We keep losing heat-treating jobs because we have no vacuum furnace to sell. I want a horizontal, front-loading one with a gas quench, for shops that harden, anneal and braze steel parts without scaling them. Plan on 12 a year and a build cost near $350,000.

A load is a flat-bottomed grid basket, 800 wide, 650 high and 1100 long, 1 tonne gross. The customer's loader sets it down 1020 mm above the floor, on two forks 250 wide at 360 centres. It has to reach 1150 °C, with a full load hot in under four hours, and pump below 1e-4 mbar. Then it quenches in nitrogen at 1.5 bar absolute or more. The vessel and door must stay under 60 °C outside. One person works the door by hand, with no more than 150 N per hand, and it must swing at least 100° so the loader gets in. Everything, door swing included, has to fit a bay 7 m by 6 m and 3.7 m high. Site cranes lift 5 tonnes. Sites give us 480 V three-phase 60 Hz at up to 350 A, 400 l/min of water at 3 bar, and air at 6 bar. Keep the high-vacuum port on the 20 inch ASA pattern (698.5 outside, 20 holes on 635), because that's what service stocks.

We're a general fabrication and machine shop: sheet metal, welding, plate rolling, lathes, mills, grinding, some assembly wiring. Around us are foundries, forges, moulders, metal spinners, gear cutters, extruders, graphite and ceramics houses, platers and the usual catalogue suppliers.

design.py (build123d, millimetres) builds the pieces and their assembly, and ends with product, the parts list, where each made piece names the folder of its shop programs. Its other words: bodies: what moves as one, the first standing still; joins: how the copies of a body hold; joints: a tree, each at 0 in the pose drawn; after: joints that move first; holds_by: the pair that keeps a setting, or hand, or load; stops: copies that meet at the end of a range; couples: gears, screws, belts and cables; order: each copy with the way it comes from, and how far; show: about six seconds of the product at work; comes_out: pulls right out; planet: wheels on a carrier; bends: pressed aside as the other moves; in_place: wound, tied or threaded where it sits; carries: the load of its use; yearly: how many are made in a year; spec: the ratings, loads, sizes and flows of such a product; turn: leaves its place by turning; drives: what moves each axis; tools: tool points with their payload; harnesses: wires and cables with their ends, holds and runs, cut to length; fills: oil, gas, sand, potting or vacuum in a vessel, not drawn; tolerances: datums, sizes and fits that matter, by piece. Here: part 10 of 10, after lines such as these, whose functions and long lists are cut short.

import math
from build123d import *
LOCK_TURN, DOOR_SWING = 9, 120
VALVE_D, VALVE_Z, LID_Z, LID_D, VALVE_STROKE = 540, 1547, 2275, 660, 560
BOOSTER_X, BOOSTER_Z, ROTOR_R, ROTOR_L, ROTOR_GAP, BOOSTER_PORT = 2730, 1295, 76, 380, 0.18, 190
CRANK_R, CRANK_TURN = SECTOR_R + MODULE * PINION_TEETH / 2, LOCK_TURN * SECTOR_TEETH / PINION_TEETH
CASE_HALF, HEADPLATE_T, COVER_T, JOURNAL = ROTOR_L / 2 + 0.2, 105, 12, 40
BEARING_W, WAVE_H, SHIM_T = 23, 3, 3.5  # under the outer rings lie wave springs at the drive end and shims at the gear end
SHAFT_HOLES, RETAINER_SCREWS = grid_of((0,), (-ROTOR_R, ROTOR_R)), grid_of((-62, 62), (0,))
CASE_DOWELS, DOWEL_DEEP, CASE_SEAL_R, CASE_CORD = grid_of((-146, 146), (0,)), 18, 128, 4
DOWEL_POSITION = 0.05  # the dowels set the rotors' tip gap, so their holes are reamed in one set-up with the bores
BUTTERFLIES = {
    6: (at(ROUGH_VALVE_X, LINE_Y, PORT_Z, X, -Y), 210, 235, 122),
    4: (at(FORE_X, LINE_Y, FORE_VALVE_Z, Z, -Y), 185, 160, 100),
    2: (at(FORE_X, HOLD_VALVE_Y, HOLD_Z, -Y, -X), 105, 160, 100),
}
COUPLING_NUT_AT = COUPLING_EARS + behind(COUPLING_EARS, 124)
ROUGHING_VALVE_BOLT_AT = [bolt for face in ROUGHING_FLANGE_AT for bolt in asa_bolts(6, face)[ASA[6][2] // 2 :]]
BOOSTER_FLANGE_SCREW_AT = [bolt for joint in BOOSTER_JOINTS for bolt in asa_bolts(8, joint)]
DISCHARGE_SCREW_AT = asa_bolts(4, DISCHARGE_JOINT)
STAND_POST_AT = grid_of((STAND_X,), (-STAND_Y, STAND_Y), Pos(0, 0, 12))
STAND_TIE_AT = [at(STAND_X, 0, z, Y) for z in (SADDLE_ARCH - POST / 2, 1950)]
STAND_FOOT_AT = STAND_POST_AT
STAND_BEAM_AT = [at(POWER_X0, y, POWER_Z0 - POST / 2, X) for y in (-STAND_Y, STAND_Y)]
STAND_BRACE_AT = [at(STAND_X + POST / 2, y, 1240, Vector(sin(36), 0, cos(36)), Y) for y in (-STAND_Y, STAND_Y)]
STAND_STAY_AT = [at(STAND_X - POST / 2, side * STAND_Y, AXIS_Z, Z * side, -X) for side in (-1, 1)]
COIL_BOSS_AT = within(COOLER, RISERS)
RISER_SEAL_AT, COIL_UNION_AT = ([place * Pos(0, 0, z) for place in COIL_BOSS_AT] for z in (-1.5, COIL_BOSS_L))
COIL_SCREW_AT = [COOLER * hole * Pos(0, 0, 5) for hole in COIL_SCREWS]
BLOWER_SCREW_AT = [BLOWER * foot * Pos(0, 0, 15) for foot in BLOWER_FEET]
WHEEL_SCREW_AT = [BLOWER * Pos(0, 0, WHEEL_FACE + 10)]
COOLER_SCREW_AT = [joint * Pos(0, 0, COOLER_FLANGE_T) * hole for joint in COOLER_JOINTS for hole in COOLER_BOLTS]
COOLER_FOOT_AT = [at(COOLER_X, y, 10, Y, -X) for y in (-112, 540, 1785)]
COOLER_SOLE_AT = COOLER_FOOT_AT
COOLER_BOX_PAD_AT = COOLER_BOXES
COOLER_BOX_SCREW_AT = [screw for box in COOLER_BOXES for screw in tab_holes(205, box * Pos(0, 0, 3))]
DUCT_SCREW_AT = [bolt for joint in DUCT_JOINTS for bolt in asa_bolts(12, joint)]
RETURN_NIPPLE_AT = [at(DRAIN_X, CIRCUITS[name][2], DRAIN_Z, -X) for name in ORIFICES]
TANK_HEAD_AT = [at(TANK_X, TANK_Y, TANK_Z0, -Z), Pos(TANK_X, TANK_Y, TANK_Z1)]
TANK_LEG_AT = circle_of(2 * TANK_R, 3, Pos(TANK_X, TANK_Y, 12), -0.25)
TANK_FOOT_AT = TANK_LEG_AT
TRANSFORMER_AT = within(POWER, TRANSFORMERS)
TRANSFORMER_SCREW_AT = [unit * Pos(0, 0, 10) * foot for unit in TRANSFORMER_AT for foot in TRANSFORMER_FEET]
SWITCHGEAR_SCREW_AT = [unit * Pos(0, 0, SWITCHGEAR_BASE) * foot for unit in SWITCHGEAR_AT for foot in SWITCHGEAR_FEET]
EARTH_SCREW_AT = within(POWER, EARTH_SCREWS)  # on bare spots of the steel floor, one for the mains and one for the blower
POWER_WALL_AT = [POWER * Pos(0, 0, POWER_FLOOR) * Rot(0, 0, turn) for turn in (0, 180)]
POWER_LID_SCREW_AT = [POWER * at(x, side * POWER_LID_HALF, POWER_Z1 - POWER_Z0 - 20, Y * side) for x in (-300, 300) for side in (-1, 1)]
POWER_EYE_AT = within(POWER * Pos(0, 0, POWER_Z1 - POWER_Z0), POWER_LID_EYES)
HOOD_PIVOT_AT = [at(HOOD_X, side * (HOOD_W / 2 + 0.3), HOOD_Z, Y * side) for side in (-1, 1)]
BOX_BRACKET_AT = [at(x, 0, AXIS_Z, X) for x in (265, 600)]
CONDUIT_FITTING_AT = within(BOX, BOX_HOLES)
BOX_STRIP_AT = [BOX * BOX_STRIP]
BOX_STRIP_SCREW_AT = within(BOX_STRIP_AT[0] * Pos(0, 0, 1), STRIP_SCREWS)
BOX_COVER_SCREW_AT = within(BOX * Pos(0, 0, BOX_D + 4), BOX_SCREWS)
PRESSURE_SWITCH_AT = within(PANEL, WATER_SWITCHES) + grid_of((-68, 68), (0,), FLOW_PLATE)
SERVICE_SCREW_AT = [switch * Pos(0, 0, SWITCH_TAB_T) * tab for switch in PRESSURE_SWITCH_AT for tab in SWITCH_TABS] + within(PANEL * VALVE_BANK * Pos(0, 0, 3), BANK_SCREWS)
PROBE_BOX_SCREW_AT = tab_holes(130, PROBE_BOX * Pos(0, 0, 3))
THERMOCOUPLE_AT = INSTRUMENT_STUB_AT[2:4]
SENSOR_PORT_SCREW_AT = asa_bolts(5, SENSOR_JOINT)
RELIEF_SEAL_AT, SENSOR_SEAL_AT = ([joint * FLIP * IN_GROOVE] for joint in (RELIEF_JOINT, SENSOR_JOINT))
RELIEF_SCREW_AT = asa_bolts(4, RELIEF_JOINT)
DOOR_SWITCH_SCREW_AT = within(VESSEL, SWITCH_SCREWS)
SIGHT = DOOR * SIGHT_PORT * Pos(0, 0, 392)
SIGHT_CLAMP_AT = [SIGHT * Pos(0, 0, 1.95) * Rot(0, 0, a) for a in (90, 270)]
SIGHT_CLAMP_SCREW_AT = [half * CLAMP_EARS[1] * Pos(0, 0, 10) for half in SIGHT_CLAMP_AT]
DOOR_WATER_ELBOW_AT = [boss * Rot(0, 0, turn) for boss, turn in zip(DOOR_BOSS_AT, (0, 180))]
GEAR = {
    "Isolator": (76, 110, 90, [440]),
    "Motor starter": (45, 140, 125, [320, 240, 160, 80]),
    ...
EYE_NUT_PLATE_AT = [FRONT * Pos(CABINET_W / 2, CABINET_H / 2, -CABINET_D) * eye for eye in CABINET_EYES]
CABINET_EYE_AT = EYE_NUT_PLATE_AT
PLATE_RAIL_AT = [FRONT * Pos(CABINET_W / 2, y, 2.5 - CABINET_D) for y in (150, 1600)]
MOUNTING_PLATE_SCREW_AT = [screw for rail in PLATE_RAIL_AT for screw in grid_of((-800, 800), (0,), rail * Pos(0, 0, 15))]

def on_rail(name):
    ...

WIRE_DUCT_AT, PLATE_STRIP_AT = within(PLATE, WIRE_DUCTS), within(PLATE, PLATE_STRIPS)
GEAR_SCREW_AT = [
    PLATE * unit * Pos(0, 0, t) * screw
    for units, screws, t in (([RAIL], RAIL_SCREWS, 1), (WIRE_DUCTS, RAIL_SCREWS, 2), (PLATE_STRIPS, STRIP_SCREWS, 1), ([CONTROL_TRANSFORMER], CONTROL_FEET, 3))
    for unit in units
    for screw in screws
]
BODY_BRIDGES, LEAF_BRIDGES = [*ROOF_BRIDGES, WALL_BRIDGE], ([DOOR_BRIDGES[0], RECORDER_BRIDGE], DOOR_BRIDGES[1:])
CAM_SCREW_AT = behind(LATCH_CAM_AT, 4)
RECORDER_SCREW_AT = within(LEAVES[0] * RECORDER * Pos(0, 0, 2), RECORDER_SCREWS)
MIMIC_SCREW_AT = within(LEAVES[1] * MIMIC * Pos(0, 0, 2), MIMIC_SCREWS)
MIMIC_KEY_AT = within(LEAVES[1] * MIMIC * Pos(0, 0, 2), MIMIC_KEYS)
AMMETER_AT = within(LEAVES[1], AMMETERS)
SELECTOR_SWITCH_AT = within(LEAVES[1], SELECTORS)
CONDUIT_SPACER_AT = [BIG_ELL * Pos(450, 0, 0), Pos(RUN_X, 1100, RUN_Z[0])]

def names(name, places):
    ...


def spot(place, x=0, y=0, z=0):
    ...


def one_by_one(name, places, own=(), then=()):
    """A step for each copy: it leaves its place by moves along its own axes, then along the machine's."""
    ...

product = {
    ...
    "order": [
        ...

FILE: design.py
        *one_by_one("Hex nut M12", COUPLING_NUT_AT, own=[(0, 0, 24)]),
        *one_by_one("Roughing valve bolt", ROUGHING_VALVE_BOLT_AT, own=[(0, 0, 91), (80, 0, 0)]),
        {"put": ["Holding hose-1"], "in_place": "threaded"},
        {"group": "booster outlet", "steps": [
            {"put": ["Booster outlet-1"]},
            {"put": ["Outlet flange-1"], "from": [-1, 0, 0], "travel": 40},
            {"put": ["Discharge drop-1"], "from": [0, 0, -1], "travel": 40},
            {"put": ["Foreline flange-3"], "from": [0, 0, -1], "travel": 40},
        ]},
        {"put": ["@booster outlet"], "from": [0, -1, 0], "travel": 600},
        *one_by_one("Hex screw M20x45", BOOSTER_FLANGE_SCREW_AT, own=[(0, 0, 50)]),
        *one_by_one("Hex screw M16x45", DISCHARGE_SCREW_AT, own=[(0, 0, 55)]),
        {"group": "power stand", "steps": [
            {"put": names("Stand post", STAND_POST_AT)},
            {"put": names("Stand tie", STAND_TIE_AT), "from": [1, 0, 0], "travel": 150},
            {"put": names("Foot plate", STAND_FOOT_AT), "from": [0, 0, -1], "travel": 30},
            {"put": names("Stand beam", STAND_BEAM_AT), "from": [0, 0, 1], "travel": 30},
            {"put": names("Stand brace", STAND_BRACE_AT), "from": [1, 0, 0], "travel": 100},
            {"put": names("Stand stay", STAND_STAY_AT), "from": [-1, 0, 0], "travel": 30},
        ]},
        {"put": ["@power stand"], "from": [1, 0, 0], "travel": 400},
        {"put": ["Duct seal-1"], "from": [1, 0, 0], "travel": 30},
        {"group": "quench unit", "steps": [
            {"put": ["Exchanger shell-1"]},
            {"put": ["Cooler flange-1"], "from": [0, -1, 0], "travel": 40},
            {"put": ["Cooler seal flange-2"], "from": [0, 1, 0], "travel": 40},
            {"put": names("Coil boss", COIL_BOSS_AT), "from": [0, 0, -1], "travel": 100},
            {"put": ["Coil tray-1"], "from": [0, -1, 0], "travel": 750},
            {"put": ["Coil baffle-1"], "from": [0, 1, 0], "travel": 150},
            {"group": "coil", "steps": [{"put": ["Cooling coil-1"]}, {"put": names("O-ring 66x4", RISER_SEAL_AT), "from": [0, 0, 1], "travel": 20}]},
            {"put": ["@coil"], "from": [0, -1, 0], "travel": 750},
            {"put": names("Coil union", COIL_UNION_AT), "from": [0, 0, 1], "travel": 120},
            {"put": names("Hex screw M10x20", COIL_SCREW_AT), "from": [0, 0, 1], "travel": 30},
            {"put": ["Hot duct neck-1"], "from": [0, 0, 1], "travel": 60},
            {"put": ["Hot duct knee-1"], "from": [0, 0, 1], "travel": 60},
            {"put": ["Hot duct-1"], "from": [-1, 0, 0], "travel": 60},
            {"put": ["Duct flange-1"], "from": [-1, 0, 0], "travel": 40},
            {"put": ["Cooler seal-1"], "from": [0, -1, 0], "travel": 30},
            {"group": "exchanger cover", "steps": [{"put": ["Cooler seal flange-1"]}, {"put": ["Cooler cover-1"], "from": [0, -1, 0], "travel": 40}]},
            {"put": ["@exchanger cover"], "from": [0, -1, 0], "travel": 40},
            {"put": ["Cooler seal-2"], "from": [0, 1, 0], "travel": 30},
            {"group": "blower", "steps": [
                {"put": ["Blower shell-1"]},
                {"put": ["Cooler flange-2"], "from": [0, -1, 0], "travel": 40},
                {"put": ["Cooler seal flange-3"], "from": [0, 1, 0], "travel": 40},
                {"put": ["Blower bed-1"], "from": [0, -1, 0], "travel": 850},
                {"put": ["Blower motor-1", "Blower motor shaft-1"], "from": [0, -1, 0], "travel": 1050},
                {"put": ["Blower key-1"], "from": [-1, 0, 0], "travel": 30},
                {"put": names("Hex screw M16x45", BLOWER_SCREW_AT), "from": [0, 0, 1], "travel": 46},
                {"put": ["Blower partition-1"], "from": [0, 1, 0], "travel": 450},
                {"put": ["Blower wheel-1"], "from": [0, 1, 0], "travel": 450},
                {"put": ["Wheel washer-1"], "from": [0, 1, 0], "travel": 420},
                {"put": names("Hex screw M20x45", WHEEL_SCREW_AT), "from": [0, 1, 0], "travel": 450},
                {"put": ["Return neck-1"], "from": [-1, 0, 0], "travel": 60},
                {"put": ["Duct seal flange-2"], "from": [-1, 0, 0], "travel": 40},
                {"put": ["Duct seal-2"], "from": [-1, 0, 0], "travel": 30},
                {"put": ["Cooler seal-3"], "from": [0, 1, 0], "travel": 30},
                {"group": "blower cover", "steps": [
                    {"put": ["Cooler flange-3"]},
                    {"put": ["Cooler cover-2"], "from": [0, 1, 0], "travel": 40},
                    {"put": ["Sling lug-2"], "from": [0, 0, 1], "travel": 30},
                ]},
                {"put": ["@blower cover"], "from": [0, 1, 0], "travel": 40},
            ]},
            {"put": ["@blower"], "from": [0, 1, 0], "travel": 100},
            *one_by_one("Hex screw M16x45", COOLER_SCREW_AT, own=[(0, 0, 50)]),
            {"put": names("Cooler foot", COOLER_FOOT_AT), "from": [0, 0, -1], "travel": 80},
            {"put": names("Cooler sole", COOLER_SOLE_AT), "from": [0, 0, -1], "travel": 30},
            {"put": ["Blower feedthrough-1"], "from": [1, 0, 0], "travel": 60},
            {"put": names("Cooler box pad", COOLER_BOX_PAD_AT), "from": [1, 0, 0], "travel": 30},
            {"put": ["Blower terminal box-1"], "from": [1, 0, 0], "travel": 30},
            {"put": ["Cooler terminal box-1"], "from": [1, 0, 0], "travel": 30},
            {"put": names("Button screw M6x12", COOLER_BOX_SCREW_AT), "from": [1, 0, 0], "travel": 150},
            {"put": ["Vent pipe-1"], "from": [1, 0, 0], "travel": 40},
            {"put": ["Gas valve-1"], "from": [1, 0, 0], "travel": 100},
            {"put": ["Vent stack-1"], "from": [0, -1, 0], "travel": 40},
        ]},
        {"put": ["@quench unit"], "from": [1, 0, 0], "travel": 300},
        {"group": "return duct", "steps": [
            {"put": ["Return duct-1"]},
            {"put": ["Return riser-1"], "from": [0, 0, 1], "travel": 60},
            {"put": ["Return leg-1"], "from": [0, -1, 0], "travel": 60},
            {"put": ["Duct flange-2"], "from": [1, 0, 0], "travel": 40},
        ]},
        {"put": ["@return duct"], "from": [-0.7071, 0.7071, 0], "travel": 100},
        *one_by_one("Hex screw M20x45", DUCT_SCREW_AT, own=[(0, 0, 50)]),
        {"put": ["Drain drop-1"], "from": [0, 0, 1], "travel": 300},
        {"put": ["Feed drop-1"], "from": [0, 0, 1], "travel": 300},
        {"put": ["Drain manifold-1"], "from": [0, 0, 1], "travel": 60},
        {"put": names("Return nipple", RETURN_NIPPLE_AT), "from": [-1, 0, 0], "travel": 30},
        {"put": ["Drain cap-1"], "from": [0, 1, 0], "travel": 60},
        {"put": ["Drain union-1"], "from": [0, 0, 1], "travel": 1100},
        {"put": ["Feed manifold-1"], "from": [0, 0, 1], "travel": 60},
        {"put": ["Feed cap-1"], "from": [0, 1, 0], "travel": 60},
        {"put": ["Water valve-1"], "from": [0, -1, 0], "travel": 60},
        {"put": ["Feed riser-1"], "from": [0, -1, 0], "travel": 28},
        {"put": ["Flow switch plate-1"], "from": [1, 0, 0], "travel": 30},
        {"group": "gas tank", "steps": [
            {"put": ["Tank shell-1"]},
            *one_by_one("Tank head", TANK_HEAD_AT, own=[(0, 0, 40)]),
            {"put": ["Tank filling valve-1"], "from": [0, 0, -1], "travel": 30},
            *one_by_one("Tank leg", TANK_LEG_AT, own=[(40, 0, 0)]),
            {"put": names("Foot plate", TANK_FOOT_AT), "from": [0, 0, -1], "travel": 30},
        ]},
        {"put": ["@gas tank"], "from": [0, 1, 0], "travel": 300},
        {"put": ["Tank pipe-1"], "from": [0, 0, 1], "travel": 60},
        {"put": ["Tank safety valve-1"], "from": [0, 0, 1], "travel": 30},
        {"put": ["Tank stop valve-1"], "from": [0, -1, 0], "travel": 30},
        {"put": ["Gas valve-2"], "from": [0, -1, 0], "travel": 60},
        {"put": ["Backfill pipe-1"], "path": [[0, 0, 30], [0, -100, 0]]},
        {"put": ["Power floor-1"], "from": [0, 0, 1], "travel": 60},
        {"put": names("Transformer", TRANSFORMER_AT), "from": [0, 0, 1], "travel": 100},
        {"put": names("Hex screw M12x16", TRANSFORMER_SCREW_AT), "from": [0, 0, 1], "travel": 40},
        {"put": ["Mains gland-1"], "from": [0, 0, -1], "travel": 30},
        {"put": ["Contactor-1", "Blower starter-1", "Main breaker-1"], "from": [0, 0, 1], "travel": 100},
        {"put": names("Hex screw M12x16", SWITCHGEAR_SCREW_AT + EARTH_SCREW_AT), "from": [0, 0, 1], "travel": 40},
        *one_by_one("Power wall", POWER_WALL_AT, then=[(0, 0, 760)]),
        {"put": ["Terminal hood-1"], "from": [0, 0, 1], "travel": 200},
        {"put": ["Hood end-1"], "from": [0.8387, 0, 0.5446], "travel": 30},
        *one_by_one("Hex screw M12x16", HOOD_PIVOT_AT, own=[(0, 0, 21)]),
        {"put": ["Hood pin-1"], "path": [[0, 30, 0], [0, 0, 250]]},
        {"put": names("Box bracket", BOX_BRACKET_AT), "from": [0, -1, 0], "travel": 60},
        {"put": ["Gas bleed valve-1"], "from": [0, -1, 0], "travel": 40},
        {"put": ["Junction box-1"], "from": [0, -1, 0], "travel": 60},
        *one_by_one("Conduit fitting", CONDUIT_FITTING_AT, own=[(0, 0, 20)]),
        *one_by_one("Terminal strip", BOX_STRIP_AT, own=[(0, 0, 200)]),
        *one_by_one("Button screw M5x8", BOX_STRIP_SCREW_AT, own=[(0, 0, 200)]),
        {"put": ["Box lip-1"], "from": [0, -1, 0], "travel": 30},
        {"put": ["Wireway elbow-1"], "path": [[0, 0, -20], [0, -120, 0]]},
        {"put": ["Wireway-1"], "from": [1, 0, 0], "travel": 40},
        {"put": ["Wireway bracket-1"], "from": [1, 0, 0], "travel": 100},
        {"put": ["Service plate-1"], "path": [[0, 0, -60], [0, -200, 0]]},
        *one_by_one("Pressure switch", PRESSURE_SWITCH_AT, own=[(0, 0, 60)]),
        {"put": ["Solenoid bank-1"], "from": [0, -1, 0], "travel": 60},
        *one_by_one("Button screw M6x12", SERVICE_SCREW_AT, own=[(0, 0, 13)]),
        {"put": ["Air elbow-1"], "from": [0, 0, -1], "travel": 40},
        {"put": ["Air set-1"], "from": [1, 0, 0], "travel": 40},
        {"put": ["Air pipe-1"], "from": [1, 0, 0], "travel": 40},
        {"put": ["Air receiver-1"], "path": [[0, 0, -60], [0, -200, 0]]},
        {"put": ["Probe box pad-1"], "from": [0, -1, 0], "travel": 40},
        {"put": ["Probe box-1"], "from": [0, -1, 0], "travel": 40},
        {"put": names("Button screw M6x12", PROBE_BOX_SCREW_AT), "from": [0, -1, 0], "travel": 80},
        *one_by_one("Thermocouple", THERMOCOUPLE_AT, own=[(0, 0, 420)]),
        {"put": ["Vacuum gauge-1"], "from": [0, 0, 1], "travel": 40},
        {"put": ["Dial gauge-1"], "from": [0, 0, 1], "travel": 40},
        {"put": names("O-ring 150x7", SENSOR_SEAL_AT), "from": [0, -1, 0], "travel": 30},
        {"put": ["Sensor port cover-1"], "from": [0, -1, 0], "travel": 40},
        {"put": names("Hex screw M16x45", SENSOR_PORT_SCREW_AT), "from": [0, -1, 0], "travel": 60},
        {"put": ["Sensor gland-1"], "from": [0, -1, 0], "travel": 40},
        {"put": names("O-ring 150x7", RELIEF_SEAL_AT), "from": [0, 0, 1], "travel": 30},
        {"put": ["Relief valve-1"], "from": [0, 0, 1], "travel": 60},
        *one_by_one("Hex screw M16x45", RELIEF_SCREW_AT, own=[(0, 0, 48), (60, 0, 0)]),
        {"put": ["Door switch-1"], "from": [0, -0.9239, -0.3827], "travel": 40},
        *one_by_one("Cap screw M6x20", DOOR_SWITCH_SCREW_AT, own=[(0, 0, 60)]),
        {"put": ["Sight ring-1"], "from": [-1, 0, 0], "travel": 20},
        {"put": ["Sight glass-1"], "from": [-1, 0, 0], "travel": 30},
        *one_by_one("Sight clamp", SIGHT_CLAMP_AT, own=[(0, 50, 0)]),
        *one_by_one("Cap screw M6x20", SIGHT_CLAMP_SCREW_AT, own=[(0, 0, 25)]),
        *one_by_one("Door water elbow", DOOR_WATER_ELBOW_AT, own=[(0, 0, 30)]),
        {"put": ["Door relief valve-1"], "from": [-1, 0, 0], "travel": 30},
        {"group": "cabinet", "steps": [
            {"put": ["Cabinet body-1"]},
            {"put": names("Eye nut plate", EYE_NUT_PLATE_AT), "from": [0, 0, -1], "travel": 40},
            *one_by_one("Tie bridge", BODY_BRIDGES, own=[(0, 0, 30)]),
            {"put": names("Eye bolt", CABINET_EYE_AT), "from": [0, 0, 1], "travel": 40},
            {"put": names("Plate rail", PLATE_RAIL_AT), "from": [0, -1, 0], "travel": 500},
            {"put": ["Mounting plate-1"], "from": [0, -1, 0], "travel": 500},
            {"put": names("Hex screw M8x14", MOUNTING_PLATE_SCREW_AT), "from": [0, -1, 0], "travel": 40},
            {"put": ["Mounting rail-1", "Control transformer-1", *names("Wire duct", WIRE_DUCT_AT), *names("Terminal strip", PLATE_STRIP_AT)], "from": [0, -1, 0], "travel": 500},
            {"put": names("Button screw M5x8", GEAR_SCREW_AT), "from": [0, -1, 0], "travel": 500},
            {"put": [copy for name in GEAR for copy in names(name, on_rail(name))], "from": [0, -1, 0], "travel": 500},
            {"put": ["Starter busbar-1"], "path": [[0, 0, 12], [0, -500, 0]]},
            {"put": ["Cabinet front-1"], "from": [0, -1, 0], "travel": 40},
            {"group": "left door", "steps": [
                {"put": ["Left cabinet door-1"]},
                *one_by_one("Tie bridge", LEAF_BRIDGES[0], own=[(0, 0, 30)]),
                {"put": ["Recorder plate-1"], "from": [0, -1, 0], "travel": 30},
                {"put": names("Button screw M5x8", RECORDER_SCREW_AT), "from": [0, -1, 0], "travel": 20},
                {"put": ["Recorder-1"], "from": [0, -1, 0], "travel": 250},
                {"put": ["Programmer-1"], "from": [0, -1, 0], "travel": 220},
                {"put": ["High-limit unit-1"], "from": [0, -1, 0], "travel": 150},
                {"put": ["Latch housing-1", "Cabinet handle-1"], "from": [0, -1, 0], "travel": 50},
                {"put": ["Latch cam-1"], "from": [0, 1, 0], "travel": 20},
                {"put": names("Button screw M6x12", CAM_SCREW_AT[:1]), "from": [0, 1, 0], "travel": 20},
                {"put": ["Cabinet hinge-1", "Cabinet hinge leaf-1"], "from": [-1, 0, 0], "travel": 30},
            ]},
            {"put": ["@left door"], "path": [[-16, 0, 0], [0, -300, 0]]},
            {"group": "right door", "steps": [
                {"put": ["Right cabinet door-1"]},
                *one_by_one("Tie bridge", LEAF_BRIDGES[1], own=[(0, 0, 30)]),
                {"put": ["Mimic panel-1"], "from": [0, -1, 0], "travel": 30},
                {"put": names("Button screw M5x8", MIMIC_SCREW_AT), "from": [0, -1, 0], "travel": 20},
                {"put": names("Mimic key", MIMIC_KEY_AT), "from": [0, -1, 0], "travel": 60},
                {"put": ["Alarm lamps-1"], "from": [0, -1, 0], "travel": 60},
                {"put": ["Vacuum controller-1"], "from": [0, -1, 0], "travel": 200},
                {"put": names("Ammeter", AMMETER_AT), "from": [0, -1, 0], "travel": 80},
                {"put": names("Selector switch", SELECTOR_SWITCH_AT), "from": [0, -1, 0], "travel": 70},
                {"put": ["Stop button-1"], "from": [0, -1, 0], "travel": 70},
                {"put": ["Latch housing-2", "Cabinet handle-2"], "from": [0, -1, 0], "travel": 50},
                {"put": ["Latch cam-2"], "from": [0, 1, 0], "travel": 20},
                {"put": names("Button screw M6x12", CAM_SCREW_AT[1:]), "from": [0, 1, 0], "travel": 20},
                {"put": ["Cabinet hinge-2", "Cabinet hinge leaf-2"], "from": [-1, 0, 0], "travel": 30},
            ]},
            {"put": ["@right door"], "path": [[-16, 0, 0], [0, -300, 0]]},
        ]},
        {"put": ["@cabinet"], "from": [0, 1, 0], "travel": 300},
        {"put": ["Control riser-1"], "from": [0, 0, 1], "travel": 40},
        {"put": ["Big conduit body-1"], "from": [0, 0, 1], "travel": 60},
        {"put": ["Control conduit-1"], "from": [-0.6561, 0.7547, 0], "travel": 50},
        {"group": "control drop", "steps": [
            {"put": ["Control drop-1"]},
            {"put": ["Big conduit body-2"], "from": [0, 0, 1], "travel": 60},
        ]},
        {"put": ["@control drop"], "from": [-1, 0, 0], "travel": 60},
        {"put": names("Conduit spacer", CONDUIT_SPACER_AT), "from": [0, 0, 1], "travel": 40},
        {"put": ["Signal conduit-1"], "from": [0, 0, 1], "travel": 60},
        {"group": "signal drop", "steps": [
            {"put": ["Conduit riser-2"]},
            {"put": ["Small conduit body-2"], "from": [0, 0, 1], "travel": 60},
        ]},
        {"put": ["@signal drop"], "from": [-1, 0, 0], "travel": 60},
        {"put": ["Conduit riser-1", "Conduit riser-3"], "from": [0, 0, 1], "travel": 40},
        {"put": ["Small conduit body-1"], "from": [0, 0, 1], "travel": 60},
        {"put": ["Firing conduit-1"], "from": [0.9962, -0.0872, 0], "travel": 40},
        {"put": ["Skid conduit-1"], "from": [-1, 0, 0], "travel": 40},
        {"put": ["Vacuum readout-1", "Alarm sounder-1"], "from": [0, 0, 1], "travel": 30},
        {"put": ["Blower conduit-1"], "from": [0, 1, 0], "travel": 150},
        {"group": "power lid", "steps": [
            {"put": ["Power lid-1"]},
            {"put": names("Sling lug", POWER_EYE_AT), "from": [0, 0, 1], "travel": 40},
        ]},
        {"put": ["@power lid"], "from": [0, 0, 1], "travel": 60},
        *one_by_one("Button screw M6x12", POWER_LID_SCREW_AT, own=[(0, 0, 17)]),
        {"put": ["Box cover-1"], "from": [0, -1, 0], "travel": 40},
        {"put": ["Box hinge-1"], "from": [-1, 0, 0], "travel": 30},
        {"put": names("Button screw M6x12", BOX_COVER_SCREW_AT), "from": [0, -1, 0], "travel": 30},
    ],
    "show": [
        {"move": {"crank": CRANK_TURN, "holding valve": 90}, "seconds": 0.7},
        {"move": {"door swing": 105}, "seconds": 1.4},
        {"move": {"door swing": 0}, "seconds": 1.2},
        {"move": {"crank": 0}, "seconds": 0.6},
        {"move": {"roughing valve": 90, "piston motor": 720, "booster motor": 360}, "seconds": 0.7},
        {"move": {"roughing valve": 0, "holding valve": 0, "foreline valve": 90, "main valve": VALVE_STROKE, "piston motor": 1440, "booster motor": 1080}, "seconds": 0.9},
        {"move": {"main valve": 0}, "seconds": 0.5},
        {"move": {"blower": 720}, "seconds": 0.6, "steady": True},
    ],
    # Datums: the joint face, then the two rotor bores
    "tolerances": {
        name: {
            "datums": [spot(CASE_DOWELS[0], y=ROTOR_R / 2, z=face), *[spot(hole, z=seat) for hole in SHAFT_HOLES]],
            "features": [{"at": spot(hole, z=z), "size": "H7", "position": DOWEL_POSITION} for z in depths for hole in CASE_DOWELS],
        }
        for name, face, seat, depths in (
            ("Headplate", 0, HEADPLATE_T - BEARING_W / 2, [DOWEL_DEEP / 2]),
            ("Booster casing", CASE_HALF, CASE_HALF - 2 * DOWEL_DEEP, [side * (CASE_HALF - DOWEL_DEEP / 2) for side in (-1, 1)]),
        )
    },
    "spec": {
        "grams": 11600000,
        "size": [6220, 5400, 3285],
        "volts": 480,
        "watts": 215000,
        "range_c": [540, 1315],
        "mbar": 1e-5,
        "bar": 2,
        "rpm": 3540,
        "vacuum": ["Inner shell-1", "Rear inner head-1", "Door inner head-1", "Valve body-1", "Pump body-1", "Exchanger shell-1", "Blower shell-1"],
        "meets": ["N2", "Ar"],
        "hot": {"Heater segment-1": 1400, "Boiler heater-1": 280},
        "flows": [
            {"of": "air", "bar": 1, "in": spot(BUTTERFLIES[size][0], z=-90), "out": spot(BUTTERFLIES[size][0], z=90), "open": {valve: 90}, "shut": {valve: 0}}
            for size, valve in ((6, "roughing valve"), (4, "foreline valve"), (2, "holding valve"))
        ],
        "work": [
            {"drive": "crank", "by": "arm", "out": "door lock", "travel": LOCK_TURN, "newtons": 1000000},
            {"drive": "main valve", "by": "fluid", "out": "main valve", "travel": VALVE_STROKE, "newtons": 400, "rated": 2700},
        ],
        "mates": [["Sight port-1", "KF40 flange", SIGHT.position, [-1, 0, 0]], ["Port flange-1", "PCD 635"], ["Pump flange-1", "PCD 635"]],
        "loads": [{"in": "Inner shell-1", "bar": 1}, {"in": "Tank shell-1", "bar": 14}],
    },
}
